**Background**

We build materials-handling lines in which stations stand along one straight, fenced floor track. We need a low battery shuttle that carries a pallet or a fixture between them. We expect to make 60 a year.

**Goals**

- Carry 1,000 kg, on a pallet's four corners or on a fixture bolted at the middle (M12).
- Reach 1.0 m/s loaded within 2.5 s, and stop within 10 mm of a station's mark.
- Run ten hours on one charge, at 48 V.
- Stop before touching a person in its path, even one lying down (ISO 3691-4).
- Let two people push a dead car away.

**Constraints**

- At most 1,800 mm long, 1,250 mm wide and 330 mm high, over everything.
- At most 400 kg empty; our hoists lift it by M12 eyebolts.
- The track has running strips 100 mm wide, 970 mm between centres, with steps of up to 1 mm at joints. Two guide channels, 28 mm high, 25 mm wide and 4 mm thick, open outward with their backs 720 mm apart. The car must not lift off.
- On the centre line lie a position code tape and, at the rear station, a charging plate 24 mm high. Steel bars 22 mm high, 80 mm to each side, mark the limits of speed and travel.
- Each track end has two hydraulic stops of 100 mm stroke and 500 J, at most 84 mm high, placed to suit the car. They must catch it at full speed.
- Coolant drips and grit fall from the loads. People step on the car's ends: 1,000 N.
- Build cost up to €18,000 a car, and €10,000 for tooling in all.
- We have machining, fabrication, painting and electrical shops, and regular suppliers of castings, forgings, mouldings, printed parts, rubber, gears and controls.

The designer's answer:

**What the car must push, carry and absorb**

I plan the empty car at 300 kg, so 1,300 kg loaded. Adding up the pieces comes nearer 330 kg, and I use that for stopping. Rolling resistance at 1.5% is 1,300 × 9.81 × 0.015 = 191 N. I aim for 1.0 m/s in 2 s, which adds 1,300 × 0.5 = 650 N, so the drive must pull 841 N. Four load wheels share the weight at 3.2 kN each.

**Everything under 330 mm**

Battery and electrics could ride behind the load. The body with its two end modules already measures 1,624 mm over the stop buttons, and a pack 272 mm long would make it 1,896 mm, over the limit. So they lie flat under the deck.

That settles the height. A 150 mm wheel, 20 mm of air, a 120 mm beam, 4 mm of deck and 3 mm of pad make 297 mm. A 200 mm wheel would make 347 mm.

For the chassis I compare a thick base plate with a frame of tubes. A plate of 1,400 × 1,000 × 20 mm weighs 220 kg before anything stands on it, more than half the allowance. I take tubes in S355: two side beams of 120 × 60 × 4 mm almost exactly above the wheels, joined by four cross tubes of 80 × 40 × 4 mm.

The worst load is the whole 1,000 kg on the centre plate, which has eight M12 threads for fixtures. The plate rests through a 12 mm seat on the two middle cross tubes. Each tube bends with 2,450 N × (456 − 70) mm = 0.95 kN m, and at its vent hole, with a section modulus of about 14,800 mm³, that gives 64 MPa. Each side beam sees 2,450 N × (555 − 110) mm = 1.09 kN m, or about 28 MPa. A pallet stands on four stainless pads instead. Under each, a short tube passes the load to a cross tube 25 mm from the wheel's axis, so the deck sheet mostly transmits pressure.

**One driven axle**

Two wheel motors would need two drives and two brakes. On a straight track both wheels always turn together, so one motor on a solid rear axle does the job for less money.

The pull asks 841 N × 0.075 m = 63 N m. A 1 kW servo of 3.2 N m through a 20:1 reducer at 94% gives 60 N m steadily and 120 N m for seconds. At 3,000 rpm the wheels turn at 150 rpm, or 1.18 m/s. A worm reducer would be cheaper, but it wastes more of the battery and resists being driven backwards, which a dead car needs. I take a helical-bevel unit with a hollow shaft, held by a torque arm in a rubber bush.

The axle is 42CrMo4, 40 mm thick, in two flanged bearing units. At the 32 mm journal's shoulder the wheel load acts 35 mm away: 3,190 × 35 / 3,217 = 35 MPa. The 40 mm comes from the bores of reducer and bearings rather than from strength. The front wheels run on stub axles, each with two 6207 bearings. All wheels are bought with polyurethane cast on steel centres.

Two small sprung wheels also run under the front corners, each pressed down with 300 N. They carry almost none of the payload.

**Staying on the track**

Four rollers on vertical pins run against the backs of the guide channels. The welded frame strays, so each pin has 1.5 mm of eccentric throw, set with a spanner from above. Abreast of each roller, a steel hook reaches under the channel's lip.

**Stopping for people, and at the track's end**

A contact edge cannot protect anyone here. At 1 m/s² the car needs 1.18² / 2 = 0.7 m from the motor's full speed, and 0.15 s of response adds nearly 0.2 m; no bumper gives that much. So each end has a safety laser scanner with a stop field of 1.2 m. It looks out 97 mm above the floor, between bumper and panel, well below the 200 mm of a lying person. The leads in the end modules stay above 126 mm, clear of that plane. Even without help from rolling resistance, the ramp asks 1,330 N × 0.075 m = 100 N m, within the drive's peak.

A 5 N m spring brake on the motor holds the car and backs up the ramp. A knob in the rear panel releases it by a Bowden cable.

Two stops take 1,000 J. At the motor's full 1.18 m/s an overrun carries 1,330 × 1.18² / 2 = 926 J, and a drive that still pulls at its peak, 120 N m / 0.075 m = 1,600 N, adds 160 J over the 100 mm stroke, which is too much. So the drive is set to a safe speed limit of 1.05 m/s, watched by the motor's safety encoder. That makes it 1,330 × 1.05² / 2 + 160 = 893 J. I allow 6 kN on each stop, which is 9 m/s². Buffer plates pass it to a bumper tube and the end plate. Behind that, the 12 mm guide brackets lie edge-on and lead it into the wheel carriers on the side beams' inner faces.

**Power and leads**

A 48 V, 40 Ah pack holds 1,920 Wh, so ten hours allow a mean of 192 W. A full battery cannot take a stop's energy; a 1.5 ohm resistor does, at 58² / 1.5 = 2.2 kW. Sprung brushes under the rear end meet the charging plate. A reader over the code tape gives the position, independent of tread wear and slip. Inductive safety sensors, 4 mm above the steel bars, watch the limits of speed and travel. The isolator's power leads run in a trough along the far beam, most signals along the near one.

**Making sixty a year**

The tooling budget rules out most moulds. Tubes are sawn; plates and sheet are laser-cut and folded. Threads and bores that must line up are cut after welding: the idlers' seats are faced and bored, and the drive bearings' dowel holes reamed, in line with the other side.

The four corner housings are four different shapes, 60 of each a year. Injection moulding would need a cavity for every one. I have them printed in nylon powder and painted, with steel sleeves to take the screws' load. The side panels are punched, with their beads and ribs formed on the same press.

A one-piece deck would weigh 1.4 × 1.1 × 0.004 × 7,850 = 48 kg. Seven panels keep the heaviest near 16 kg. Straps with foam strips lie under the cross seams, and foam tape closes the gap round the centre plate.

**Assembly and service**

The frame is welded, machined and coated, then gets its front wheel arms, hooks and rollers. The axle is built up with reducer and bearings and lifted in from below, into slotted carriers. The motor and load wheels follow. The electrics slide in as one plate from the near side, then the battery. End modules, floor, side panels and deck close the car. To change the battery, one removes the near side panel and a stop bar; the deck stays on.

**Against the brief**

- Payload: met for the frame's static strength, at 64 of 355 MPa, and for the wheels under even load, at 3.2 of 5.9 kN. On a rigid frame a 1 mm step could throw 6.4 kN onto each of two diagonal wheels. The frame and the 8 mm treads give, but how far must be worked out before release, then tested; if too little, the wheels need a higher rating. Fatigue at the vent holes and welds isn't shown, and has to be worked out for the number of loadings.
- Speed: met, 1.0 m/s in 2 s of the 2.5 s allowed, with 841 of 1,600 N, if rolling resistance stays near 1.5%.
- Station stop within 10 mm: to be tested.
- Ten hours: to be tested against the 192 W. The controls take 67 W of that and rolling loaded at 1.0 m/s takes 191 W, so nonstop running would miss it. The battery's size stays open until the buyer gives the duty cycle.
- Stopping for people: 0.9 m worked out against a 1.2 m field; to be tested. On an empty car the back-up brake pulls 1,333 N, more than the treads are likely to grip, so the wheels will skid; how far, on coolant, must be worked out and the field set to suit.
- Pushing by hand: 191 N loaded plus gear drag; to be tested.
- Size: met, 1,624 × 1,109 × 297 mm over buttons and screw heads, within 1,800 × 1,250 × 330 mm.
- Mass: met, 300 kg planned and about 330 kg by adding up, of 400 kg allowed. Four bushes welded into the side beams take the M12 eyebolts.
- Track: the rollers and hooks fit the channels, with 3 mm above and below the hooks' toes. Holding the car down is to be tested.
- End stops: met for energy, at 893 of 1,000 J with the drive still pulling. The speed limit of 1.05 m/s that this takes leaves only 5% above the running speed, so the drive must be tuned to overshoot by less than 0.05 m/s. The structure is to be tested.
- Drips, grit and a foot on the end covers or printed housings: to be tested. The deck's four finger holes and its peephole are still open and need plugs first.
- Cost and tooling: not costed; quotes must still be set against €18,000 and €10,000. One motor, cut and folded sheet and printed housings serve them.

Two trade-offs remain. The front corner arms add parts without adding capacity. Their pivot pins are pressed in, and a wheel must come off before its pin can be driven out.

design.py (build123d, millimetres) builds the pieces and their assembly, and ends with product, the parts list, where each made piece names the folder of its shop programs. Its other words: bodies: what moves as one, the first standing still; joins: how the copies of a body hold; joints: a tree, each at 0 in the pose drawn; stops: copies that meet at the end of a range; couples: gears, screws, belts and cables; rolls: how it runs on the floor; springs: their two ends; cables: drawn only; order: each copy with the way it comes from, and how far; show: about six seconds of the product at work; along: threaded on before the wire is fixed; carries: the load of its use; yearly: how many are made in a year; spec: the ratings, loads, sizes and flows of such a product; drives: what moves each axis; tools: tool points with their payload; unit: two parts of one bought reducer or screw. Part 1 of 5:

FILE: design.py
"""Straight rail shuttle: a battery car that carries 1000 kg along a straight track."""

import math

from build123d import *


# The fenced track is left out. It has two flat running strips 100 wide and 970 apart, their joints flush within 1; two guide channels
# 28 high that open outward, backs 720 apart and tapered where the car rolls in; a code tape on its centre line, and at the rear station
# a charging plate 24 high, its three strips of one length; two steel bars 22 high at 80 to each side, one as far as the car may go and one as far as it may go fast;
# at each end two hydraulic stops of 100 stroke and 500 J, whose plungers meet the buffers, and which stay under the scan plane, 84 high at most;
# and the sender of the radio stop, which the fence's gates and the stations' stop buttons switch off
# The control end (front) is -x. Pieces of an end module share an origin on the floor under the end plate's outer face: u out, v across.

# ---------------------------------------------------------------- sizes

BODY_L, BODY_W = 1400, 1100
SKIN_T, PLATE_T, HEAVY_T, BRACKET_T, LINER_T = 2, 6, 12, 3, 1.5  # stock thicknesses
CLEAR = {3: 3.4, 4: 4.5, 5: 5.5, 6: 6.6, 8: 9, 10: 11, 12: 13.5}  # ISO 273 clearance holes
LOOSE = {4: 5.5, 5: 6.5}  # holes that take up the stray of the welded frame
FIT = 0.02  # comes off a shaft that slides into an H7 bore, and off a hub's bore that grips a bearing
WASHER = {5: (10, 5.3, 1), 6: (12, 6.4, 1.6), 12: (24, 13, 2.5)}  # ISO 7089
DOWEL = (8, 24)  # ISO 2338
RIVET_NUT = {4: (6, 8.5), 5: (7, 10)}  # flush rivet nuts in the 3 mm tube walls: hole, length as set
CLINCH = {3: (4.2, 6.3, 1.5), 4: (5.4, 7.9, 2), 5: (6.4, 8.7, 2)}  # self-clinching nuts in sheet: hole, body, height

# Deck
DECK_Z, DECK_T, SEAM = 294, 4, 2
FRAME_Z = DECK_Z - DECK_T
BAND_Y = 210
EDGE_Y, EDGE_ANGLE, EDGE_LEG = 529, 30, 18.6
NOSE_X, NOSE_ANGLE, NOSE_LEG = 677, 24, 23.4
NEAR_SEAMS, FAR_SEAM = (-178, 45), 290
SHORT_SEAMS = {-1: (120, 265), 1: (0, 370)}  # in each outer band: x, and how far out it runs; engraved lines
STRAP, STRAP_ANGLE, STRAP_Y, SHORT_STRAP_END = (24, 14), 10, (241, 456), 398  # under each cross seam: bed and weld land, joggle, ends
SEAL, SEAL_ROOM, SEAL_OVER = (20, 3), 2, 3  # its foam strip is squeezed by a third, and runs on into the corners of stringer and beam
DECK_SCREW_X = {-1: (-646, -250, -80, 15, 75, 370, 646), 1: (-646, -320, -260, 260, 320, 646)}
BAND_SCREW_X, SEAM_SCREW, BEAM_SCREW_Y = (-646, -220, 220, 646), 16, 502
LIFT_X, LIFT_Y, LIFT_D, NOTCH_W, NOTCH_Y = 597, 493, 22, 44, 477
LIFT_COLLAR, LIFT_TAP = (30, 6), 30
FINGER_X, FINGER_Y, FINGER = 590, 254, (36, 26)
PEEP_AT, PEEP, EDGE_NOTCH_X, EDGE_NOTCH = (-341, 252), (26, 20), -21, (24, 518)
TRIM_T = 3
PAD_X, PAD_Y, PAD, PAD_SCREWS, PAD_SLOT_Y = 580, 378, (70, 152), (54, 136), 56
LONG_HATCH_AT, LONG_HATCH = (0, 428), (364, 112)  # over the main fuse
SMALL_HATCH_AT, SMALL_HATCH = (-170, -440), (108, 116)  # over a service socket
LONG_OPENING, SMALL_OPENING, STIFFENER = (316, 60), (64, 64), (500, 20, 8)
HATCH_RIM = 12
ROSETTE_X, ROSETTE_Y, ROSETTE_H = 232, 368, 2.5
LABEL_X, LABEL, LABEL_SCREW_Y = (-644, 644, 678), (30, 256, 1), 120
CUP_X, CUP_D, CUP_DEPTH, CUP_SCREW = 365, 92, 10, (47, 30)
CUP_FLANGE, CUP_H, CUP_BOSS, CUP_STUD, CUP_STUD_FOOT, CUP_STUD_HOLE = (130, 8), 30, 28, (5, 20), (6.5, 1), 7
BLANK_AT, BLANK, BLANK_LINE = (546, 52), (32, 236), (0.6, 0.3)  # the seam round a flush blank is an engraved line
CENTRE, CENTRE_T, CENTRE_R, CENTRE_BORE = (260, 280), 15, 15, 50
CENTRE_SEAL = (4, 1.5)  # foam tape round the plate's edge, squeezed by a third in the deck's opening
CENTRE_SCREWS, CENTRE_DOWEL_X = (206, 226), 62
CENTRE_M12 = [(62, 72), (-62, 72), (-62, -72), (62, -72), (92, 0), (-92, 0), (0, 82), (0, -82)]
CENTRE_M8 = (180, 160)

# Sides
SIDE_Y = BODY_W / 2 - SKIN_T
SIDE_X, SIDE_TOP, SIDE_LIP = BODY_L / 2 - 1, 280, 10
SKIRT_X, SKIRT_Z, SKIRT_SCREW = 345, 17, (155, 27)
WINDOW_Z, WINDOW_R, TONGUE_X, HEM_Z, CORNER_Z, CORNER_R = 82, 10, (620, 632), 37, 114, 6
POST_SCREWS, CORNER_SCREW, CORNER_BOLT = [(684, 258), (684, 127), (636, 264)], (664, 52), (664, 90)
SIDE_SLOT_AT, SIDE_SLOT, SMALL_SLOT_AT, SMALL_SLOT = (556, 211), (26, 12), (648, 130), (14, 7)
BEAD_AT, BEAD, BEAD_HEAD_AT, BEAD_HEAD, BEAD_H = (366, 166), (7, 54), (369, 213), (10, 24), 1.5
SKIRT_RIB_Z, SKIRT_RIB_L, END_RIB_AT, END_RIB_L, RIB_W, RIB_H = 41, 670, (684, 194), 100, 5, 1
HANDLE_AT, HANDLE, HANDLE_CUT, HANDLE_SCREW, HANDLE_T = (328, 176), (42, 70), (29, 46), 29, 3
INSERT_X, INSERT_L, INSERT_TOP, INSERT_LEG, STUD_X, STUD_Z = 489, 300, 102, 18, 108, 92
SCUFF, SCUFF_X, SCUFF_Y, SCUFF_SCREW = (315, 25, 6), 507, 536.5, 110
CORNER_INSERT = (65, 74)
STAY, STAY_GAP, STAY_X, STAY_Z = (50, PLATE_T, 31.5), 0.5, (-300, 0, 300), (247, 70)  # back the side panel and its inserts against a knock
CORNER_STAY_L = 9  # the wheel comes off past it

# End modules
BUMPER, BUMPER_Z = (70, 50, 3, 6), 59  # EN 10219 tube
BUMPER_V = {"front": 387, "rear": 312}
STRIP_SCREW_V, STRIP_SCREW_Z = {"front": (-365, -237, 0, 237, 365), "rear": (-290, 0, 290)}, 45
BUFFER_V, BUFFER_Z, BUFFER, BUFFER_SCREW, BUFFER_CORE = {"front": 300, "rear": 210}, 65, (78, 34, 8), 29, 3
PANEL_U, PANEL_V, PANEL_Z, PANEL_LIP, PANEL_SCREWS = 85, 300, (110, 215), 18, (290, (132, 198))
CONTROL_Z, CONTROL_HOLE, PANEL_HANDLE = 161, 22.3, (248, 174)  # IEC 60947-5-1 holes
CONTROL_KEY = (3.2, 24.1)  # the key recess of IEC 60947-5-1, for what is turned by hand
SOCKET_V, LAMP_V, RESET_V, KEY_V = -156, (-113, -70), 80, 154
CONTROL_FUSE_V, ISOLATOR_V, RELEASE_V, ISOLATOR_SCREWS = 95, 154, 235, (36, 36)  # rear panel
COVER_Z, COVER_V, COVER_LIP_Z, COVER_SCREWS = 280, 315, 238, (286, (20, 47))
COVER_SLOPE = {"front": (66, 29, 36), "rear": (95, 10, 45)}  # where it starts, run, angle
EYE_U, EYE_V, EYE, EYE_TAIL, EYE_Z, EYE_SCREW = 37, 115, (38, 44), {"front": 10, "rear": 30}, 260, 29
SOUNDER_V, ANTENNA_LEAD = {"front": 0, "rear": 62}, (33, -262)
COVER_HOLES, COVER_HOLE_D = [(53, 151), (53, 208)], 6
CHEEK_V, CHEEK_HOLE = 312, (24, 128)
LEDGE, COVER_RIB_V, COVER_RIB_H = (16, 540, 4), (35, 165), (30, 10)  # bear an end cover under a foot; a rib's height at root and tip
HOUSING_WALL, HOUSING_V, HOUSING_U, HOUSING_GAP = 3, 318, 105, 2
HOUSING_PLAN = {"front": [(93, 318), (105, 330), (105, 486), (97, 533), (55, 546)], "rear": [(93, 318), (105, 330), (105, 486), (93, 530), (90, 544), (60, 548)]}
HOUSING_SIDE = {"front": [(55, 84), (105, 92), (105, 263), (55, 270)], "rear": [(26, 17), (105, 107), (105, 272), (99, 278)]}
HOUSING_SCREWS = [(360, 243), (465, 243), (507, 117)]
SLEEVE_D, SLEEVE_WALL, SLEEVE_L = 10, 1.5, 82.4  # the sleeve takes the screw's load off the nylon
HOUSING_BOSS, FOAM_T, HOUSING_RIB = 17, 3, (83, 412)  # a foam washer under each boss takes up the play
TUNNEL_V, TUNNEL_Z = 440, 36  # clears the guide channel
RECESS_U, RECESS_V, RECESS_Z = 92, (486, 528), (109, 254)
GROOVE_U, GROOVE_V, GROOVE_Z, GROOVE_H = {"front": 57, "rear": 74}, 531, {"front": 176, "rear": 181}, 26
MARKER, MARKER_U = (23, 24, 8), 71
LENS_V, LENS_Z, LENS, LENS_FOOT = 508, 189, (26, 118, 9), (36, 122, 5)
LIGHT_BOARD, LIGHT_SHIFT, LIGHT_SCREW, LIGHT_PLUG, BOARD_T = (50, 122), 7, (20, 38), (-14, 0), 1.6
LIGHT_U = RECESS_U - HOUSING_WALL - LENS_FOOT[2]

# Running gear
AXLE_X = 555
WHEEL_D, WHEEL_W, WHEEL_Y, HUB_D = 150, 50, 460, 134
AXLE_Z = WHEEL_D / 2
CORNER_X, CORNER_D, CORNER_Y, DRUM_D, DRUM_W = 751, 95, 500, 70, 45
DRUM_GAP, PIN_HEAD, PIN_CAP = 10, (26, 6), (28, 6)
PIN_D, SPACER_D = 20, 27
DRUM_Z, DRUM_V = CORNER_D / 2, CORNER_Y - DRUM_GAP - DRUM_W / 2
# A corner wheel's bracket swings on a pin, 3 up and 3 down at the wheel, and a spring presses the wheel on the strip with 300 N.
# A joint of 1 and the 0.8 that the loaded nose sinks raise that to 370 N, and the end of the swing to 430 N; the wheel is rated for 1470 N.
PIVOT_AT, PIVOT_PIN, PIVOT_PLAY, SWING = (14, 28), (10, 60), 0.2, 5  # u and z; diameter and length; to each side; degrees each way
PIVOT_KNURL, PIVOT_NECK = (10.05, 5), (9.2, 2)  # diameter and length
PIVOT_BUSH, PIVOT_BUSH_FLANGE, PIVOT_FIT = (12, 10), (18, 1), 0.05
WHEEL_SPRING, SPRING_COILS, SPRING_FREE, SPRING_Z, SPRING_POCKET = (20, 3, 34), 6, 44, 68, 22  # outside, wire, fitted length; 28 N/mm
ROLLER_W, ROLLER_HUB_D, ROLLER_LIP_D = 25, 60, 42
ROLLER_SEAT = 6
B6204, B6207 = (20, 47, 14, 28.6), (35, 72, 17, 47)  # bore, outside, width, inner ring
CLIP47, CLIP72 = (49.5, 1.75, 1.85), (75, 2.5, 2.65)  # DIN 472: groove, ring, groove width
GUIDE_X, GUIDE_Y, GUIDE_Z, GUIDE_D, GUIDE_THROW = 650, 325, 8, 70, 1.5
GUIDE_HEAD, GUIDE_COLLAR, GUIDE_SHANK, GUIDE_TOP, GUIDE_RELIEF, GUIDE_TIP = (32, 36), 26, 16, 71, (43, 47), (12, 10, 82)
HOOK_Y, HOOK_W, HOOK_T, HOOK_SCREW, HOOK_TAP, HOOK_TOE = 414, 44, 15, 12, 22, (368, 7, 21)  # toe: its tip, underside and top
AXLE_D, AXLE_L, JOURNAL_D, AXLE_FIT = 40, 996, 32, 0.01  # ground to h6
WHEEL_KEY, REDUCER_KEY, WHEEL_KEY_Y, KEY_H, KEY_DEPTH, KEYWAY_DEPTH = (40, 10), (100, 12), 474, 8, 5, 3.3  # DIN 6885 keys: length, width
BOSS_D, BOSS_L, DISH_Z, END_WASHER = 56, 10, 39, (50, 6)
UNIT_SQUARE, UNIT_BOLTS, UNIT_HOLE, UNIT_FOOT, UNIT_H, UNIT_RING = 130, 101.5, 14, 14, 38.5, (52, 5, 54.2)  # flange unit FY 40 TF
UNIT_DOWELS = [(30, -52), (30, 52)]  # above the axle and to each side of it
IDLER_SEAT, IDLER_LIP_D, IDLER_BOSS_D = 8, 62, 90
RIM_D, WEB_T = 120, 12  # of the load wheels' centres
STUB_FLANGE, STUB_PILOT, STUB_NECK, STUB_END, STUB_BOLTS = (100, 13), 45, 44, 53, 54
SPOT_FACE, JIG_HOLES, JIG_HOLE_D = (102, 1), [(-90, 75), (90, 75), (100, -10)], 9  # of the idler carriers
RATIO, REDUCER_Y, REDUCER_W, REDUCER_BOLTS, INPUT_RISE, INPUT_X = 20, 200, 120, 90, 25, 137
MOTOR_SQUARE, MOTOR_L, MOTOR_PILOT, MOTOR_SHAFT, MOTOR_PCD, BRAKE_L, ENCODER_L = 80, 120, 70, (19, 35), 90, 38, 27
LEVER_PIVOT, LEVER_L, LEVER, LEVER_SWING = 20, 80, (8, 10), 10  # the brake's hand release
RELEASE_STROKE = round(LEVER_L * math.sin(math.radians(LEVER_SWING)))
ARM_EYE, BUSH, BUSH_GRIP = (520, 215), (32, 12, 24), 0.08

# Frame; tubes are EN 10219 sections: width, height, wall, corner
BEAM, BEAM_Y, BEAM_L = (60, 120, 4, 8), 486, 1344
STRINGER, STRINGER_L = (60, 20, 3, 5), 1340
CROSS, CROSS_X = (40, 80, 4, 8), 110
BEARER, BEARER_X, FLOOR_Z = (40, 20, 3, 5), 311, 34
BEAM_Z, BEAM_IN = FRAME_Z - BEAM[1] / 2, BEAM_Y - BEAM[0] / 2
CROSS_TOP, CARRIER_IN, END_IN = FRAME_Z - STRINGER[1], BEAM_IN - HEAVY_T, BODY_L / 2 - PLATE_T
BEARER_TOP, SILL_IN = FLOOR_Z + BEARER[1], SIDE_Y - PLATE_T
HANGER_X = BEARER_X + BEARER[0] / 2
CARRIER_X, CARRIER_TOP, CARRIER_FOOT, CARRIER_SLOT = 420, 276, (75, 8), 62
END_TOP, EAR_V, EAR_Z, POST_X = 277, 436, 15, 642
LOAD_POST_Y, LOAD_POST_L, RIB, RIB_Y = 365, 126, (60, PLATE_T), 70
GUIDE_BRACKET_AT = (626, 296)
GUIDE_BRACKET_Z = GUIDE_Z + GUIDE_HEAD[1]

# Electrics
BATTERY, BATTERY_X, BATTERY_Y, BATTERY_PLAY, PAD_ROOM = (272, 520, 88), -160, -210, 1.5, 4
TRAY_SCREW_X, TRAY_SCREW_Y, TRAY_RIM, STOP_BAR_Z, STOP_BAR_W = 150, (-370, -160), 9, 30, 36
INLET_AT, INLET, INLET_NOSE, INLET_SCREW, INLET_GAP = (60, 50), (66, 26), (62, 20, 12), 46, 4  # the battery's drawer plug
TRAY_Z, BATTERY_END = BEARER_TOP + SKIN_T, BATTERY_Y + BATTERY[1] / 2
TRAY_WALL, STOP_BAR_Y = BATTERY_END + INLET_GAP + 3, BATTERY_Y - BATTERY[1] / 2 - PAD_ROOM
MOUNT, MOUNT_STUD = (16, 15), 12
MOUNTS = [(11, y) for y in (-380, -170, 160, 380)] + [(BEARER_X, y) for y in (-380, -70, 115)]
SHELF_X, SHELF_Y, SHELF_STEP = (0, 328), (-395, 392), (96, 135)
SHELF_Z = BEARER_TOP + MOUNT[1] + SKIN_T
# No terminal lies under the seat or a cross member, so a driver reaches them all from above
DRIVE_AT, CONTACTORS_AT, CONVERTER_AT, BOARD_AT, RAIL_AT = (220, 40), [(175, -45), (270, -45)], (54, 315), (224, -135), (166, -320)
DRIVE_SCREWS, CONTACTOR_SCREW, CONVERTER_SCREW, RAIL_SCREW = (162, 60), 32, 66, 146
BOARD, BOARD_SCREWS, STANDOFF_L = (150, 90), (140, 80), 10
HOOD, HOOD_SCREWS, COMB_T, COMB_SQUEEZE, ENTRY_Z = (158, 112, 58), (178, 70), 8, 0.5, 49  # the board's hood, inside
MODULE_X = {"controller": 90, "relay": 175, "radio": 225, "stop radio": 275}
MODULE_W, CLAMP_W = {"controller": 110, "relay": 45, "radio": 40, "stop radio": 45}, 7.5
RESISTOR, RESISTOR_SCREW, RESISTOR_LEAD, THERMAL_SWITCH = (40, 140, 20), 77, 55, (12, 20, 5)
TROUGH_L, TROUGH_W, TROUGH_Z, TROUGH_LIP, TROUGH_SCREW_X, TROUGH_SCREW_Z = 640, 64, 162, 5, (-280, 0, 280), 182
FUSE_Z, FUSE_SCREW, FUSE_BODY, FUSE_FOOT, SHELF_OUT = 235, (30, 212), (30, 46, 24), 29, 36
SERVICE_Z, SERVICE_SCREW = 262, (22, 238)
# Each scanner hangs head down and looks out level through the gap between bumper and panel, 97 over the floor: under the 200 of a lying person (ISO 3691-4)
SCANNER, SCANNER_U, SCAN_DROP = (80, 46, 86), -2, 60  # side, height of the base, height; its axis; from its foot to its scan plane
SCAN_Z = (BUMPER_Z + BUMPER[1] / 2 + PANEL_Z[0]) / 2
SCANNER_SCREW, SCANNER_FOOT, SCANNER_WINDOW, SCANNER_WINDOW_Z = (20, 187), (-18, 30), (92, 112), 122
SCANNER_WELL = (78, 16)  # in the bumper, for the scanner's head
PROBE_Z, PROBE_U, PROBE_V, PROBE_SCREW, READER_SCREW = 63, -66, 80, (73, 95), 27
PROBE_CLEAR, COLLECTOR, BRUSH_Z, BRUSH_PITCH = 40, (50, 90, 30), 18, 30
BRUSH_TIP, PILOT_TIP = 30, 6  # the pilot meets the plate 12 after the power brushes, and leaves it 12 before them
HUB_V, HUB_Z, HUB_SCREW, HUB_BOX, PLUG_D, PLUG_L = {"front": 200, "rear": -200}, 134, 40, (66, 36, 28), 24, 26
END_SADDLE_Z = 215  # three saddles on each end plate hold the module's leads high over the scan plane
END_SADDLE_V = {end: [math.copysign(1, v) * w for w in (90, -90, -190)] for end, v in HUB_V.items()}
GROMMET, CHEEK_GROMMET, GROMMET_V = (26, 18), (18, 10), {"front": (SOCKET_V,), "rear": (ISOLATOR_V, RELEASE_V)}
TRUNK_Y, PROBE_LEAD_Y, SADDLE_WINDOW, SADDLE_SCREW, SADDLE_DROP = HUB_V["rear"], -140, (18, 11), 17.5, 8.5
SADDLE_Y = {s: (TRUNK_Y, PROBE_LEAD_Y, -PROBE_V, 0, PROBE_V, ISOLATOR_V, *more) for s, more in ((-1, ()), (1, (RELEASE_V,)))}  # hold the cables over the axles
# The board's plugs: x, y and the diameter of the lead, which leaves through the comb on that side
BOARD_PLUGS = {"supply": (-14, 29, 5), "contactor": (-49, 29, 4), "lever": (6, 29, 3), "thermal": (22, 29, 3), "charge": (42, 29, 4), "dock": (61, 29, 3),
               "front": (26, -8, 9), "rear": (53, -8, 9), "front load": (12, -26, 4), "rear load": (66, -26, 4),
               "outputs": (-58, -22, 7), "inputs": (-37, -22, 7), "relay": (-19, -8, 7)}

X, Y, Z = Vector(1, 0, 0), Vector(0, 1, 0), Vector(0, 0, 1)
BOTH = (-1, 1)
CORNERS = [(sx, sy) for sx in BOTH for sy in BOTH]
BASE = (Align.CENTER, Align.CENTER, Align.MIN)
HANG = (Align.CENTER, Align.CENTER, Align.MAX)

# ---------------------------------------------------------------- features


def four(size, at=(0, 0)):
    return [(at[0] + sx * size[0] / 2, at[1] + sy * size[1] / 2) for sx, sy in CORNERS]


def paired(points):
    return [(s * x, y) for s in BOTH for x, y in points]


def top(z):
    return Plane.XY.offset(z)


def cut_holes(plane, points, d, depth):
    """Holes from the plane into the piece. Threads are drawn at their major diameter."""
    with BuildSketch(plane) as holes:
        with Locations(*points):
            Circle(d / 2)
    extrude(holes.sketch, -depth, mode=Mode.SUBTRACT)


def cut_windows(plane, points, size, r, depth):
    with BuildSketch(plane) as windows:
        with Locations(*points):
            RectangleRounded(*size, r)
    extrude(windows.sketch, -depth, mode=Mode.SUBTRACT)


def countersink(plane, points, m, depth, hole=None):
    """Seats for ISO 10642 heads."""
    with Locations(plane):
        with Locations(*points):
            CounterSinkHole((hole or CLEAR[m]) / 2, 1.12 * m, depth, 90)


def outline(points, plane=Plane.XY):
    """A polygon; a third number rounds that corner."""
    with BuildSketch(plane) as shape:
        Polygon(*[p[:2] for p in points], align=None)
        for x, y, r in [p for p in points if len(p) > 2]:
            fillet(shape.vertices().sort_by_distance((x, y, 0))[0], r)
    return shape.sketch


def block(plane, points, size, r, height):
    with BuildSketch(plane) as shape:
        with Locations(*points):
            RectangleRounded(*size, r)
    extrude(shape.sketch, height)


def boss(plane, points, d, height):
    with BuildSketch(plane) as shape:
        with Locations(*points):
            Circle(d / 2)
    extrude(shape.sketch, height)


def turn(profile, mode=Mode.ADD):
    """Revolves (radius, z) points about Z."""
    revolve(outline(profile, Plane.XZ), Axis.Z, mode=mode)


def tube(section, length, plane):
    w, h, wall, r = section
    with BuildSketch(plane) as shape:
        RectangleRounded(w, h, r)
        RectangleRounded(w - 2 * wall, h - 2 * wall, r - wall, mode=Mode.SUBTRACT)
    extrude(shape.sketch, length / 2, both=True)


def edge(middle, out, up):
    """A sheet's edge: its middle on the underside, the way out of the sheet, and the way through it."""
    return Plane(middle, x_dir=out.cross(up), z_dir=up)


def flange(at, width, angle, leg, t, flare=(0, 0)):
    """Bends a leg onto a sheet's edge, inside radius one thickness. Gives the leg's free edge."""
    hinge = Axis(at.origin + at.z_dir * (2 * t if angle > 0 else -t), at.x_dir * math.copysign(1, angle))
    with BuildSketch(Plane(at.origin + at.z_dir * t / 2, x_dir=at.x_dir, z_dir=at.y_dir)) as section:
        Rectangle(width, t)
    revolve(section.sketch, hinge, abs(angle))
    spin = Axis((0, 0, 0), hinge.direction)
    root = Plane(hinge.position + (at.origin - hinge.position).rotate(spin, abs(angle)), x_dir=at.x_dir, z_dir=at.z_dir.rotate(spin, abs(angle)))
    extrude(outline([(-width / 2, 0), (width / 2, 0), (width / 2 + flare[1], leg), (-width / 2 - flare[0], leg)], root), t, dir=root.z_dir)
    return Plane(root.origin + root.y_dir * leg, x_dir=root.x_dir, z_dir=root.z_dir)


def setback(angle, t):
    return 2 * t * math.tan(math.radians(angle / 2))


def rim_screws(at, size, middle=False):
    spread = (size[0] - 2 * HATCH_RIM, size[1] - 2 * HATCH_RIM)
    return four(spread, at) + [(at[0], at[1] + s * spread[1] / 2) for s in BOTH if middle]


HATCH_SCREWS = rim_screws(LONG_HATCH_AT, LONG_HATCH, True) + rim_screws(SMALL_HATCH_AT, SMALL_HATCH)
BEAM_HATCH_SCREWS = [p for p in HATCH_SCREWS if abs(p[1]) > BEAM_IN]
PAD_POINTS = [p for sx, sy in CORNERS for p in four(PAD_SCREWS, (sx * PAD_X, sy * PAD_Y))]
DECK_SCREWS = [(x, s * y) for s in BOTH for x in DECK_SCREW_X[s] for y in (BAND_Y + SEAM_SCREW, BEAM_SCREW_Y)]
BAND_SCREWS = [(x, s * (BAND_Y - SEAM_SCREW)) for s in BOTH for x in BAND_SCREW_X]
TRIM_SCREWS = [p for p in HATCH_SCREWS + PAD_POINTS if p not in BEAM_HATCH_SCREWS]
STRINGER_SCREWS = [p for p in DECK_SCREWS + BAND_SCREWS if abs(p[1]) < BEAM_IN]
CUP_SCREWS = [(sx * (CUP_X + CUP_SCREW[0]), sy * CUP_SCREW[1]) for sx, sy in CORNERS]
CUP_STUDS = [(sx * (CUP_X - CUP_SCREW[0]), sy * CUP_SCREW[1]) for sx, sy in CORNERS]
LABEL_SCREWS = [(x, s * LABEL_SCREW_Y) for x in LABEL_X for s in BOTH]
FLOOR_SCREWS = [(x, y) for x in (10, BEARER_X) for y in (-480, 0, 480)] + [(BODY_L / 2 + 30, s * 200) for s in BOTH]
TRAY_SCREWS = [(BATTERY_X + s * TRAY_SCREW_X, y) for s in BOTH for y in TRAY_SCREW_Y]
SHELF_SCREWS = (four(DRIVE_SCREWS, DRIVE_AT) + [(x + s * CONTACTOR_SCREW, y) for x, y in CONTACTORS_AT for s in BOTH]
                + [(CONVERTER_AT[0], CONVERTER_AT[1] + s * CONVERTER_SCREW) for s in BOTH])
HOOD_POINTS = four(HOOD_SCREWS, BOARD_AT)
BOARD_POSTS = four(BOARD_SCREWS) + [(0, -22), (0, 14)]
STANDOFFS = [(BOARD_AT[0] + x, BOARD_AT[1] + y) for x, y in BOARD_POSTS]
RAIL_SCREWS = [(RAIL_AT[0] + s * RAIL_SCREW, RAIL_AT[1]) for s in BOTH]

# ---------------------------------------------------------------- welded frame


def side_beam(side):
    with BuildPart() as beam:
        tube(BEAM, BEAM_L, Plane.YZ)
        crown, wall = top(BEAM[1] / 2), BEAM[2]
        over = lambda points: [(x, y - side * BEAM_Y) for x, y in points if side * y > BEAM_IN]
        cut_holes(crown, over(DECK_SCREWS + HATCH_SCREWS), 4, wall)
        cut_holes(crown, over(paired([(LIFT_X, side * LIFT_Y)])), LIFT_D + 0.2, BEAM[1])
        inner = Plane((0, -side * BEAM[0] / 2, -BEAM_Z), x_dir=side * X, z_dir=-side * Y)
        bracket = paired([FUSE_SCREW]) if side > 0 else [(x - SMALL_HATCH_AT[0], z) for x, z in paired([SERVICE_SCREW])]
        cut_holes(inner, [(x, TROUGH_SCREW_Z) for x in TROUGH_SCREW_X] + bracket, 4, wall)
    return beam.part


def make_near_beam():
    return side_beam(-1)


def make_far_beam():
    return side_beam(1)


def stringer(side):
    with BuildPart() as bar:
        tube(STRINGER, STRINGER_L, Plane.YZ)
        cut_holes(top(STRINGER[1] / 2), [(x, y - side * BAND_Y) for x, y in STRINGER_SCREWS if side * y > 0], RIVET_NUT[4][0], STRINGER[2])
    return bar.part


def make_near_stringer():
    return stringer(-1)


def make_far_stringer():
    return stringer(1)


def cross_member(length, over_axle=False):
    floor = top(CROSS[2] - CROSS[1] / 2)
    with BuildPart() as member:
        tube(CROSS, length, Plane.XZ)
        cut_holes(floor, [(0, 0)], 6.5, CROSS[2])  # vent
        if over_axle:
            cut_holes(floor, [(0, y + SADDLE_SCREW) for y in SADDLE_Y[1]], 4, CROSS[2])
            cut_holes(Plane.YZ.offset(CROSS[2] - CROSS[0] / 2), paired([(RESISTOR_SCREW, 0)]), 4, CROSS[2])
    return member.part


def make_cross_member():
    return cross_member(2 * BEAM_IN)


def make_axle_member():
    return cross_member(2 * CARRIER_IN, over_axle=True)


def bearer(x0):
    with BuildPart() as bar:
        tube(BEARER, 2 * SILL_IN, Plane.XZ)
        here = lambda points: [(x - x0, y) for x, y in points if abs(x - x0) < BEARER[0] / 2]
        cut_holes(top(BEARER[1] / 2), here(TRAY_SCREWS + MOUNTS), RIVET_NUT[5][0], BEARER[2])
        cut_holes(top(BEARER[2] - BEARER[1] / 2), here(paired(FLOOR_SCREWS)), RIVET_NUT[5][0], BEARER[2])
    return bar.part


def make_front_bearer():
    return bearer(-BEARER_X)


def make_middle_bearer():
    return bearer(0)


def make_rear_bearer():
    return bearer(BEARER_X)


def carrier_outline():
    """About the axle, x toward the end plate."""
    half, foot = CARRIER_FOOT
    points = [(CARRIER_X, CARRIER_TOP), (CARRIER_X, FRAME_Z - BEAM[1]), (AXLE_X - half, foot, 10), (AXLE_X + half, foot, 10),
              (AXLE_X + half + 20, FLOOR_Z + 2, 10), (END_IN, FLOOR_Z + 2), (END_IN, CARRIER_TOP)]
    return outline([(x - AXLE_X, z - AXLE_Z, *r) for x, z, *r in points])


def make_drive_carrier():
    with BuildPart() as plate:
        extrude(carrier_outline(), HEAVY_T / 2, both=True)
        with BuildSketch():  # the axle comes in from below
            with Locations((0, -AXLE_Z)):
                SlotCenterToCenter(2 * AXLE_Z, CARRIER_SLOT, rotation=90)
        extrude(amount=HEAVY_T, both=True, mode=Mode.SUBTRACT)
        cut_holes(top(HEAVY_T / 2), four((UNIT_BOLTS, UNIT_BOLTS)), 12, HEAVY_T)
        cut_holes(top(HEAVY_T / 2), [(x, up) for up, x in UNIT_DOWELS], DOWEL[0], HEAVY_T)
    return plate.part


def idler_carrier(inward):
    """Spot face, bore and threads are cut in the welded frame, in line with the other side's."""
    with BuildPart() as plate:
        extrude(carrier_outline(), HEAVY_T / 2, both=True)
        cut_holes(top(HEAVY_T / 2), JIG_HOLES, JIG_HOLE_D, HEAVY_T)
        cut_holes(Plane(Z * inward * HEAVY_T / 2, z_dir=Z * inward), [(0, 0)], *SPOT_FACE)
        cut_holes(top(HEAVY_T / 2), [(0, 0)], STUB_PILOT, HEAVY_T)
        cut_holes(top(HEAVY_T / 2), four((STUB_BOLTS, STUB_BOLTS)), 10, HEAVY_T)
    return plate.part


def make_near_idler_carrier():
    return idler_carrier(1)


def make_far_idler_carrier():
    return idler_carrier(-1)


def end_plate(end):
    face = Plane.YZ
    half = [(EAR_V - 8, FLOOR_Z), (EAR_V, EAR_Z), (SIDE_Y, EAR_Z), (SIDE_Y, END_TOP), (BAND_Y - SEAM, END_TOP), (BAND_Y - SEAM, FRAME_Z)]
    with BuildPart() as plate:
        extrude(outline(half + [(-v, z) for v, z in half[::-1]], face), PLATE_T, dir=-X)
        cut_windows(face, paired([(382, 172)]), (96, 90), 15, PLATE_T)
        cut_holes(face, paired(HOUSING_SCREWS), 6, PLATE_T)
        cut_windows(face, [(0, SCANNER_WINDOW_Z)], SCANNER_WINDOW, 6, PLATE_T)
        cut_holes(face, paired([SCANNER_SCREW] + [(EYE_V + s * EYE_SCREW, EYE_Z) for s in BOTH]), 4, PLATE_T)
        cut_holes(face, [(HUB_V[end] + s * HUB_SCREW, HUB_Z) for s in BOTH], 4, PLATE_T)
        cut_holes(face, [(HUB_V[end], HUB_Z)], PLUG_D + 1, PLATE_T)
        cut_holes(face, [(v, CONTROL_Z) for v in GROMMET_V[end]], GROMMET[0], PLATE_T)
        cut_holes(face, paired([PROBE_SCREW]), CLEAR[6], PLATE_T)
        cut_holes(face, [(v, END_SADDLE_Z + SADDLE_SCREW) for v in END_SADDLE_V[end]], 4, PLATE_T)
        if end == "front":
            cut_holes(face, paired([(DRUM_V, SPRING_Z)]), 8, PLATE_T)
    return plate.part


def make_front_plate():
    return end_plate("front")


def make_rear_plate():
    return end_plate("rear")


def bumper_beam(end):
    w, h, wall, _ = BUMPER
    with BuildPart() as beam:
        tube(BUMPER, 2 * BUMPER_V[end], Plane.XZ)
        face = Plane((w / 2, 0, -BUMPER_Z), x_dir=Y, z_dir=X)
        cut_holes(face, [(v, STRIP_SCREW_Z) for v in STRIP_SCREW_V[end]], RIVET_NUT[4][0], wall)
        cut_holes(face, paired([(BUFFER_V[end] + s * BUFFER_SCREW, BUFFER_Z) for s in BOTH]), RIVET_NUT[5][0], wall)
        cut_holes(top(wall - h / 2), [(x - BODY_L / 2 - w / 2, y) for x, y in FLOOR_SCREWS if x > BODY_L / 2], RIVET_NUT[5][0], wall)
        cut_holes(top(h / 2), [(SCANNER_U - w / 2, 0)], *SCANNER_WELL)
    return beam.part


def make_front_bumper():
    return bumper_beam("front")


def make_rear_bumper():
    return bumper_beam("rear")


def make_corner_post():
    """About the floor at the end plate."""
    points = [(END_IN, HEM_Z + 1), (END_IN, CARRIER_TOP), (622, CARRIER_TOP, 4), (622, 252, 4), (POST_X, 232), (POST_X, HEM_Z + 1)]
    with BuildPart() as post:
        extrude(outline([(x - END_IN, z, *r) for x, z, *r in points]), PLATE_T / 2, both=True)
        cut_holes(top(PLATE_T / 2), [(x - END_IN, z) for x, z in [*POST_SCREWS, CORNER_SCREW]], 5, PLATE_T)
        cut_holes(top(PLATE_T / 2), [(CORNER_BOLT[0] - END_IN, CORNER_BOLT[1])], 8, PLATE_T)
    return post.part


def make_hanger():
    under, w = FRAME_Z - BEAM[1], BEAM[0] / 2 - BEAM[3]
    with BuildPart() as hanger:
        extrude(outline([(-w, under), (-w, 60), (-w + 16, SKIRT_Z), (SIDE_Y - BEAM_Y, SKIRT_Z), (SIDE_Y - BEAM_Y, 112), (w, 142), (w, under)]), PLATE_T / 2, both=True)
    return hanger.part


def make_sill():
    with BuildPart() as sill:
        extrude(outline([(-HANGER_X, SKIRT_Z + 1), (HANGER_X, SKIRT_Z + 1), (HANGER_X, BEARER_TOP), (-HANGER_X, BEARER_TOP)]), PLATE_T / 2, both=True)
        cut_holes(top(PLATE_T / 2), paired([SKIRT_SCREW]), 5, PLATE_T)
    return sill.part


def make_side_stay():
    with BuildPart() as stay:
        Box(*STAY, align=BASE)
    return stay.part


def make_corner_stay():
    with BuildPart() as stay:
        Box(*STAY[:2], CORNER_STAY_L, align=BASE)
    return stay.part


def make_guide_bracket():
    """About the pin's hole."""
    x0, y0 = GUIDE_BRACKET_AT
    points = [(x0, y0, 15), (END_IN, y0), (END_IN, CARRIER_IN), (x0, CARRIER_IN)]
    with BuildPart() as bracket:
        extrude(outline([(x - GUIDE_X - GUIDE_THROW, y - GUIDE_Y, *r) for x, y, *r in points]), HEAVY_T / 2, both=True)
        cut_holes(top(HEAVY_T / 2), [(0, 0)], GUIDE_SHANK, HEAVY_T)
        cut_holes(top(HEAVY_T / 2), [(-GUIDE_THROW, HOOK_Y - GUIDE_Y + s * HOOK_SCREW) for s in BOTH], CLEAR[8], HEAVY_T)
    return bracket.part


def make_seat():
    with BuildPart() as seat:
        block(Plane.XY, [(0, 0)], CENTRE, CENTRE_R, HEAVY_T)
        cut_holes(top(HEAVY_T), four(CENTRE_SCREWS), 10, HEAVY_T)
    return seat.part


def make_seat_rib():
    with BuildPart() as rib:
        Box(2 * CROSS_X - CROSS[0], RIB[1], RIB[0], align=HANG)
    return rib.part


def make_load_post():
    with BuildPart() as post:
        tube(BEARER, LOAD_POST_L, Plane.XZ)
    return post.part


def make_lifting_bush():
    """Takes a DIN 580 eyebolt M12. It passes through both walls of the beam; its collar bears under the beam and is welded all round."""
    r, (collar_d, collar_t), under = LIFT_D / 2, LIFT_COLLAR, -BEAM[1]
    with BuildPart() as bush:
        turn([(6, 0), (r, 0), (r, under), (collar_d / 2, under), (collar_d / 2, under - collar_t), (0, under - collar_t), (0, -LIFT_TAP), (6, -LIFT_TAP)])
    return bush.part


def make_torque_lug():
    reach = PAD_X - CROSS[0] / 2 - ARM_EYE[0]
    with BuildPart() as lug:
        extrude(outline([(-20, -17, 12), (reach, -17), (reach, 45), (-20, 20, 15)]), HEAVY_T / 2, both=True)
        cut_holes(top(HEAVY_T / 2), [(0, 0)], 12, HEAVY_T)
    return lug.part


def make_pivot_lug():
    """About the pivot; the end plate lies toward +x. Each pair is welded on its outer sides and reamed in line."""
    reach, r = PIVOT_AT[0], PIVOT_PIN[0] + 2
    with BuildPart() as lug:
        extrude(outline([(reach, -r), (reach, 26), (-r, 10, 10), (-r, -r, 10)]), PLATE_T / 2, both=True)
        cut_holes(top(PLATE_T / 2), [(0, 0)], PIVOT_PIN[0], PLATE_T)
    return lug.part


def make_cover_ledge():
    with BuildPart() as ledge:
        Box(*LEDGE)
    return ledge.part


def cover_rib(end):
    """About the cover's underside at the end plate; the ledge lies in its notch."""
    (root, tip), reach, notch = COVER_RIB_H, COVER_SLOPE[end][0] - SKIN_T, LEDGE[0] + 0.5
    with BuildPart() as rib:
        extrude(outline([(0, -root), (reach, -tip, 3), (reach, 0), (notch, 0), (notch, -LEDGE[2]), (0, -LEDGE[2])]), PLATE_T / 2, both=True)
    return rib.part


def make_front_cover_rib():
    return cover_rib("front")


def make_rear_cover_rib():
    return cover_rib("rear")


def make_left_cheek():
    """Carries an end cover and its panel."""
    t, foot = BRACKET_T, BUMPER_Z + BUMPER[1] / 2
    crown, front = COVER_Z - SKIN_T, PANEL_U - SKIN_T
    web = Plane.XZ.offset(-CHEEK_V)
    with BuildPart() as cheek:
        extrude(outline([(0, foot), (64, foot), (front - 2 * t, 122), (front - 2 * t, 208), (58, crown - 2 * t), (8, crown - 2 * t), (0, 258)], web), t, dir=-Y)
        flange(edge((33, CHEEK_V, crown - 2 * t), Z, -Y), 50, 90, 32, t)
        flange(edge((front - 2 * t, CHEEK_V, 165), X, -Y), 86, 90, 28, t)
        cut_holes(web.offset(t), [CHEEK_HOLE], CHEEK_GROMMET[0], t)
        cut_holes(top(crown), [(u, COVER_SCREWS[0]) for u in COVER_SCREWS[1]], CLINCH[4][0], t)
        cut_holes(Plane.YZ.offset(front), [(PANEL_SCREWS[0], z) for z in PANEL_SCREWS[1]], CLINCH[4][0], t)
    return cheek.part


def mirrored(shape):
    with BuildPart() as other:
        add(shape)
        mirror(about=Plane.XZ, mode=Mode.REPLACE)
    return other.part


def make_right_cheek():
    return mirrored(make_left_cheek())


# ---------------------------------------------------------------- deck


def band_panel(side, x0, x1):
    """A panel of an outer band between two seams; None is the end of the car. Drawn on the car's centre lines."""
    t, crown = DECK_T, top(DECK_T)
    nose, y0, y1 = NOSE_X - setback(NOSE_ANGLE, t), BAND_Y + SEAM / 2, EDGE_Y - setback(EDGE_ANGLE, t)
    a, b = -nose if x0 is None else x0 + SEAM / 2, nose if x1 is None else x1 - SEAM / 2
    here = lambda points: [(x, y) for x, y in points if a < x < b and side * y > BAND_Y]
    with BuildPart() as panel:
        extrude(outline([(a, side * y0), (b, side * y0), (b, side * y1), (a, side * y1)]), t, dir=Z)
        flange(edge(((a + b) / 2, side * y1, 0), side * Y, Z), b - a, -EDGE_ANGLE, EDGE_LEG, t, [22 * (x is None) for x in (x0, x1)][::side])
        for s in [s for s, x in zip(BOTH, (x0, x1)) if x is None]:
            flange(edge((s * nose, side * (y0 + y1) / 2, 0), s * X, Z), y1 - y0, -NOSE_ANGLE, NOSE_LEG, t, [17, 0][::s * side])
            cut_windows(crown, [(s * LIFT_X, side * (NOTCH_Y + 50))], (NOTCH_W, 100), 6, 30)
            cut_windows(crown, [(s * FINGER_X, side * FINGER_Y)], FINGER, 4, t)
        for at, size in ((PEEP_AT, PEEP), (LONG_HATCH_AT, LONG_OPENING), (SMALL_HATCH_AT, SMALL_OPENING)):
            if a - size[0] / 2 < at[0] < b + size[0] / 2 and side * at[1] > 0:
                cut_windows(crown, [(at[0], at[1] - side * 6 * (size != PEEP))], size, 4, t)
        if side < 0 and a < EDGE_NOTCH_X < b:
            cut_windows(crown, [(EDGE_NOTCH_X, side * (EDGE_NOTCH[1] + 30))], (EDGE_NOTCH[0], 60), 4, 30)
        seam_x, seam_end = SHORT_SEAMS[side]
        if a < seam_x < b:
            with Locations((seam_x, side * (y0 + seam_end) / 2, t)):
                Box(BLANK_LINE[0], seam_end - y0, BLANK_LINE[1], align=HANG, mode=Mode.SUBTRACT)
        countersink(crown, here(DECK_SCREWS), 4, t)
        for points, d in ((BEAM_HATCH_SCREWS, CLEAR[4]), (TRIM_SCREWS, 4), (paired([(ROSETTE_X, ROSETTE_Y)]), CLEAR[8])):
            if here(points):
                cut_holes(crown, here(points), d, t)
    return panel.part


def make_near_front_deck():
    return band_panel(-1, None, NEAR_SEAMS[0])


def make_near_middle_deck():
    return band_panel(-1, *NEAR_SEAMS)


def make_near_rear_deck():
    return band_panel(-1, NEAR_SEAMS[1], None)


def make_far_front_deck():
    return band_panel(1, None, -FAR_SEAM)


def make_far_middle_deck():
    return band_panel(1, -FAR_SEAM, FAR_SEAM)


def make_far_rear_deck():
    return band_panel(1, FAR_SEAM, None)


STRAP_L, SHORT_STRAP_L = STRAP_Y[1] - STRAP_Y[0], SHORT_STRAP_END - STRAP_Y[0]


def seam_strap(length):
    """About the seam, at the deck's underside. Its land, toward +x, is welded under a middle panel; its bed carries the seal on which both panels lie."""
    t, (bed, land) = SKIN_T, STRAP
    ramp = SEAL_ROOM / math.sin(math.radians(STRAP_ANGLE)) - 1.5 * setback(STRAP_ANGLE, t)
    with BuildPart() as strap:
        with Locations((0, 0, -SEAL_ROOM)):
            Box(bed, length, t, align=HANG)
        flange(flange(edge((bed / 2, 0, -SEAL_ROOM - t), X, Z), length, STRAP_ANGLE, ramp, t), length, -STRAP_ANGLE, land, t)
    return strap.part


def make_seam_strap():
    return seam_strap(STRAP_L)


def make_short_seam_strap():
    """Ends under the small hatch, short of its opening."""
    return seam_strap(SHORT_STRAP_L)


def make_seam_seal(length):
    with BuildPart() as seal:
        Box(SEAL[0], length + 2 * SEAL_OVER, SEAL[1], align=BASE)
    return seal.part


def make_centre_deck():
    crown = top(DECK_T)
    with BuildPart() as panel:
        block(Plane.XY, [(0, 0)], (BODY_L, 2 * BAND_Y - SEAM), 2, DECK_T)
        cut_windows(crown, [(0, 0)], (CENTRE[0] + SEAM, CENTRE[1] + SEAM), CENTRE_R + SEAM / 2, DECK_T)
        cut_holes(crown, paired([(CUP_X, 0)]), CUP_D + 0.6, DECK_T)
        cut_holes(crown, LABEL_SCREWS, 3, DECK_T)
        countersink(crown, BAND_SCREWS + CUP_SCREWS, 4, DECK_T)
        with BuildSketch(crown):
            with Locations(BLANK_AT):
                Rectangle(*[side + BLANK_LINE[0] for side in BLANK])
                Rectangle(*[side - BLANK_LINE[0] for side in BLANK], mode=Mode.SUBTRACT)
        extrude(amount=-BLANK_LINE[1], mode=Mode.SUBTRACT)
    return panel.part


def make_centre_plate():
    """Takes a fixture: 50 H7 pilot bore, two 10 H7 dowel holes, eight M12 and four M8."""
    crown = top(CENTRE_T)
    with BuildPart() as plate:
        block(Plane.XY, [(0, 0)], CENTRE, CENTRE_R, CENTRE_T)
        with Locations(crown):
            CounterSinkHole(CENTRE_BORE / 2, CENTRE_BORE / 2 + 3, CENTRE_T, 90)
        cut_holes(crown, CENTRE_M12, 12, CENTRE_T)
        cut_holes(crown, four(CENTRE_M8), 8, CENTRE_T)
        cut_holes(crown, paired([(CENTRE_DOWEL_X, 0)]), 10, CENTRE_T)
        countersink(crown, four(CENTRE_SCREWS), 10, CENTRE_T)
    return plate.part


def make_centre_seal():
    h, t = CENTRE_SEAL
    with BuildPart() as seal:
        block(Plane.XY, [(0, 0)], [side + 2 * t for side in CENTRE], CENTRE_R + t, h)
        cut_windows(top(h), [(0, 0)], CENTRE, CENTRE_R, h)
    return seal.part


def make_load_pad():
    with BuildPart() as pad:
        block(Plane.XY, [(0, 0)], PAD, 6, TRIM_T)
        with BuildSketch():
            with Locations((0, -PAD_SLOT_Y), (0, PAD_SLOT_Y)):
                SlotOverall(30, 12)
        extrude(amount=TRIM_T, mode=Mode.SUBTRACT)
        countersink(top(TRIM_T), four(PAD_SCREWS), 4, TRIM_T)
    return pad.part


def hatch(size, middle):
    with BuildPart() as lid:
        block(Plane.XY, [(0, 0)], size, HATCH_RIM, TRIM_T)
        countersink(top(TRIM_T), rim_screws((0, 0), size, middle), 4, TRIM_T)
    return lid.part


def make_long_hatch():
    return hatch(LONG_HATCH, True)

def make_small_hatch():
    return hatch(SMALL_HATCH, False)


def make_stiffener():
    with BuildPart() as bar:
        Box(*STIFFENER, align=HANG)
        cut_holes(Plane.XY, paired([(ROSETTE_X, 0)]), 6, STIFFENER[2])
    return bar.part


def make_label_plate():
    with BuildPart() as label:
        block(Plane.XY, [(0, 0)], LABEL[:2], 3, LABEL[2])
        cut_holes(top(LABEL[2]), [(0, s * LABEL_SCREW_Y) for s in BOTH], CLEAR[3], LABEL[2])
    return label.part


def make_sensor_cup():
    """A dish flush with the deck; Two screws and two welded studs hold it."""
    r, (flange_d, flange_t) = CUP_D / 2, CUP_FLANGE
    rim = -DECK_T - flange_t
    with BuildPart() as cup:
        turn([(6, -CUP_DEPTH), (r - 2 - CUP_DEPTH, -CUP_DEPTH), (r - 2, 0), (r, 0), (r, -DECK_T), (flange_d / 2, -DECK_T), (flange_d / 2, rim),
              (r, rim), (CUP_BOSS / 2, rim - 4), (CUP_BOSS / 2, -CUP_H), (6, -CUP_H)])
        cut_holes(top(-DECK_T), [(CUP_SCREW[0], s * CUP_SCREW[1]) for s in BOTH], 4, flange_t)
        cut_holes(top(-DECK_T), [(-CUP_SCREW[0], s * CUP_SCREW[1]) for s in BOTH], CUP_STUD_HOLE, flange_t)
    return cup.part


# ---------------------------------------------------------------- sides


def emboss(points, size, r, height, t):
    """A form with 45 degree walls in a sheet that lies on z = 0; size is its flat, and a negative height sinks it."""
    slope = abs(height)
    for level, mode in zip((t, 0) if height > 0 else (0, t), (Mode.ADD, Mode.SUBTRACT)):
        for at in points:
            with BuildSketch(top(level + height)) as flat:
                with Locations(at):
                    RectangleRounded(*size, r)
            with BuildSketch(top(level)) as foot:
                with Locations(at):
                    RectangleRounded(size[0] + 2 * slope, size[1] + 2 * slope, r + slope)
            loft([flat.sketch, foot.sketch], mode=mode)


BEAD_R, BEAD_HEAD_R, RIB_R = 3, 4.5, 2


def make_side_panel():
    t, crown = SKIN_T, top(SKIN_T)
    half = [(SKIRT_X, SKIRT_Z), (SKIRT_X, WINDOW_Z, WINDOW_R), (TONGUE_X[0], WINDOW_Z, WINDOW_R), (TONGUE_X[0], HEM_Z), (TONGUE_X[1], HEM_Z),
            (TONGUE_X[1], CORNER_Z, CORNER_R), (SIDE_X, CORNER_Z), (SIDE_X, SIDE_TOP - 2 * t)]
    with BuildPart() as panel:
        extrude(outline(half + [(-x, *rest) for x, *rest in half[::-1]]), t, dir=Z)
        flange(edge((0, SIDE_TOP - 2 * t, 0), Y, Z), 2 * SIDE_X, -90, SIDE_LIP, t)
        emboss(paired([BEAD_AT]), BEAD, BEAD_R, -BEAD_H, t)
        emboss(paired([BEAD_HEAD_AT]), BEAD_HEAD, BEAD_HEAD_R, -BEAD_H, t)
        emboss(paired([END_RIB_AT]), (RIB_W, END_RIB_L), RIB_R, RIB_H, t)
        emboss([(0, SKIRT_RIB_Z)], (SKIRT_RIB_L, RIB_W), RIB_R, RIB_H, t)
        with BuildSketch():
            with Locations(*paired([SIDE_SLOT_AT])):
                SlotOverall(*SIDE_SLOT, rotation=90)
            with Locations(*paired([SMALL_SLOT_AT])):
                SlotOverall(*SMALL_SLOT)
        extrude(amount=t, mode=Mode.SUBTRACT)
        cut_windows(crown, paired([HANDLE_AT]), HANDLE_CUT, 5, t)
        cut_holes(crown, paired([(HANDLE_AT[0], HANDLE_AT[1] + s * HANDLE_SCREW) for s in BOTH]), CLINCH[3][0], t)
        cut_holes(crown, paired(POST_SCREWS + [SKIRT_SCREW]), LOOSE[5], t)
        cut_holes(crown, paired([(INSERT_X + s * STUD_X, STUD_Z) for s in BOTH]), 4, t)  # for self-clinching studs
    return panel.part


def make_side_insert():
    t, half = SKIN_T, INSERT_L / 2
    with BuildPart() as insert:
        extrude(outline([(-half, HEM_Z + 2 * t), (half, HEM_Z + 2 * t), (half, INSERT_TOP, 3), (-half, INSERT_TOP, 3)]), t, dir=Z)
        flange(edge((0, HEM_Z + 2 * t, 0), -Y, Z), INSERT_L, -90, INSERT_LEG, t)
        cut_holes(top(t), paired([(STUD_X, STUD_Z)]), CLEAR[4], t)
        cut_holes(Plane.XZ.offset(-HEM_Z), paired([(SCUFF_SCREW, SCUFF_Y - SIDE_Y + t)]), CLEAR[4], t)
    return insert.part


def make_scuff_strip():
    with BuildPart() as strip:
        Box(*SCUFF)
        cut_holes(top(SCUFF[2] / 2), [(INSERT_X - SCUFF_X + s * SCUFF_SCREW, 0) for s in BOTH], 4, SCUFF[2])
    return strip.part


CORNER_INSERT_AT = (SIDE_X - CORNER_INSERT[0] / 2, CORNER_Z - SEAM - CORNER_INSERT[1] / 2)


def make_corner_insert():
    with BuildPart() as insert:
        with BuildSketch():
            RectangleRounded(*CORNER_INSERT, CORNER_R - SEAM)
            for (x, z), m in ((CORNER_SCREW, 5), (CORNER_BOLT, 8)):
                with Locations((x - CORNER_INSERT_AT[0], z - CORNER_INSERT_AT[1])):
                    Circle(CLEAR[m] / 2, mode=Mode.SUBTRACT)
        extrude(amount=SKIN_T / 2, both=True)
    return insert.part


# ---------------------------------------------------------------- end modules


def housing(end):
    """A corner housing, open at the back and below, with a recess for the light."""
    wall, plan, side = HOUSING_WALL, HOUSING_PLAN[end], HOUSING_SIDE[end]
    (v0, v1), (z0, z1), crown = RECESS_V, RECESS_Z, side[-1][1]
    across = Plane.XZ.offset(-v0)
    recess = [(HOUSING_U + 5, z0 - 13), (RECESS_U, z0), (RECESS_U, z1), (RECESS_U - 32 * (end == "front"), crown + 1), (HOUSING_U + 5, crown + 1)]
    shrunk = lambda sketch, by: offset(sketch, -by, kind=Kind.INTERSECTION, mode=Mode.PRIVATE)
    with BuildPart() as room:
        extrude(shrunk(outline([(-20, plan[0][1]), *plan, (-20, plan[-1][1])]), wall), 300, dir=Z)
        open_foot = [(HOUSING_U, -20)] if end == "front" else [(side[0][0] - 32.5, -20), side[1]]
        extrude(shrunk(outline([(-20, -20), *open_foot, *side[2:], (-20, crown)], Plane.XZ), wall), BODY_W, dir=Y, mode=Mode.INTERSECT)
        extrude(shrunk(outline(recess, across.offset(wall)), -wall), 100, dir=Y, mode=Mode.SUBTRACT)
        with Locations((GROOVE_U[end] - wall, GROOVE_V - wall, GROOVE_Z[end])):
            Box(60, 30, GROOVE_H + 2 * wall, align=(Align.MIN, Align.MIN, Align.CENTER), mode=Mode.SUBTRACT)
        with Locations((*HOUSING_RIB, 0)):
            Box(HOUSING_U, wall, 300, align=(Align.MIN, Align.CENTER, Align.MIN), mode=Mode.SUBTRACT)
    with BuildPart() as shell:
        extrude(outline([(HOUSING_GAP, plan[0][1]), *plan, (HOUSING_GAP, plan[-1][1])]), 300, dir=Z)
        extrude(outline([(0, side[0][1]), *side, (0, crown)], Plane.XZ), BODY_W, dir=Y, mode=Mode.INTERSECT)
        chamfer([e for e in shell.edges() if e.center().Z > side[2][1] - 1 and e.center().X > HOUSING_GAP + 1 and e.center().Y > v0 + 10], 1.5)
        add(room.part, mode=Mode.SUBTRACT)
        for v, z in HOUSING_SCREWS:
            boss(Plane.YZ.offset(HOUSING_GAP), [(v, z)], HOUSING_BOSS, (HOUSING_U if v < v0 else RECESS_U) - 1 - HOUSING_GAP)
        light_screws = [(LENS_V - LIGHT_SHIFT - LIGHT_SCREW[0], LENS_Z + s * LIGHT_SCREW[1]) for s in BOTH]
        boss(Plane.YZ.offset(LIGHT_U), light_screws, 9, HOUSING_U - 1 - LIGHT_U)
        extrude(outline(recess, across), v1 - v0, dir=Y, mode=Mode.SUBTRACT)
        with Locations((GROOVE_U[end], GROOVE_V, GROOVE_Z[end])):
            Box(60, 30, GROOVE_H, align=(Align.MIN, Align.MIN, Align.CENTER), mode=Mode.SUBTRACT)
        cut_windows(Plane.YZ.offset(RECESS_U), [(LENS_V, LENS_Z)], (LENS[0] + 0.6, LENS[1] + 0.6), 6.3, wall)
        cut_holes(Plane.YZ.offset(LIGHT_U + 14), light_screws, 2.3, 14)
        cut_holes(Plane.YZ.offset(HOUSING_U), HOUSING_SCREWS, SLEEVE_D + 0.4, HOUSING_U)
        cut_holes(Plane.YZ.offset(HOUSING_U), HOUSING_SCREWS, WASHER[6][0] + 0.6, HOUSING_U - SLEEVE_L)
        cut_windows(Plane.XZ.offset(-HOUSING_V), [(0, CHEEK_HOLE[1])], (2 * CHEEK_HOLE[0] + 18, 18), 8, wall)  # comes off over its cable
        if end == "rear":
            Box(2 * HOUSING_U, 2 * TUNNEL_V, TUNNEL_Z, align=BASE, mode=Mode.SUBTRACT)
    return shell.part


def make_front_near_housing():
    return housing("front")


def make_front_far_housing():
    return mirrored(housing("front"))


def make_rear_far_housing():
    return housing("rear")


def make_rear_near_housing():
    return mirrored(housing("rear"))


def make_housing_sleeve():
    return make_ring(SLEEVE_D, SLEEVE_D - 2 * SLEEVE_WALL, SLEEVE_L)


LENS_POCKET = (12, 108, 3)  # room for the LEDs


def make_lens():
    with BuildPart() as lens:
        block(Plane.XY, [(0, 0)], LENS_FOOT[:2], 3, LENS_FOOT[2])
        block(top(LENS_FOOT[2]), [(0, 0)], LENS[:2], 6, LENS[2])
        cut_windows(top(LENS_POCKET[2]), [(0, 0)], LENS_POCKET[:2], 4, LENS_POCKET[2])
    return lens.part


LIGHT_HOLES = [(-LIGHT_SCREW[0], s * LIGHT_SCREW[1]) for s in BOTH]


def make_light_board():
    with BuildPart() as board:
        Box(*LIGHT_BOARD, BOARD_T, align=BASE)
        cut_holes(top(BOARD_T), LIGHT_HOLES, 3.2, BOARD_T)
    return board.part


def make_marker():
    with BuildPart() as marker:
        block(Plane.XY, [(0, 0)], MARKER[:2], 2, MARKER[2])
    return marker.part
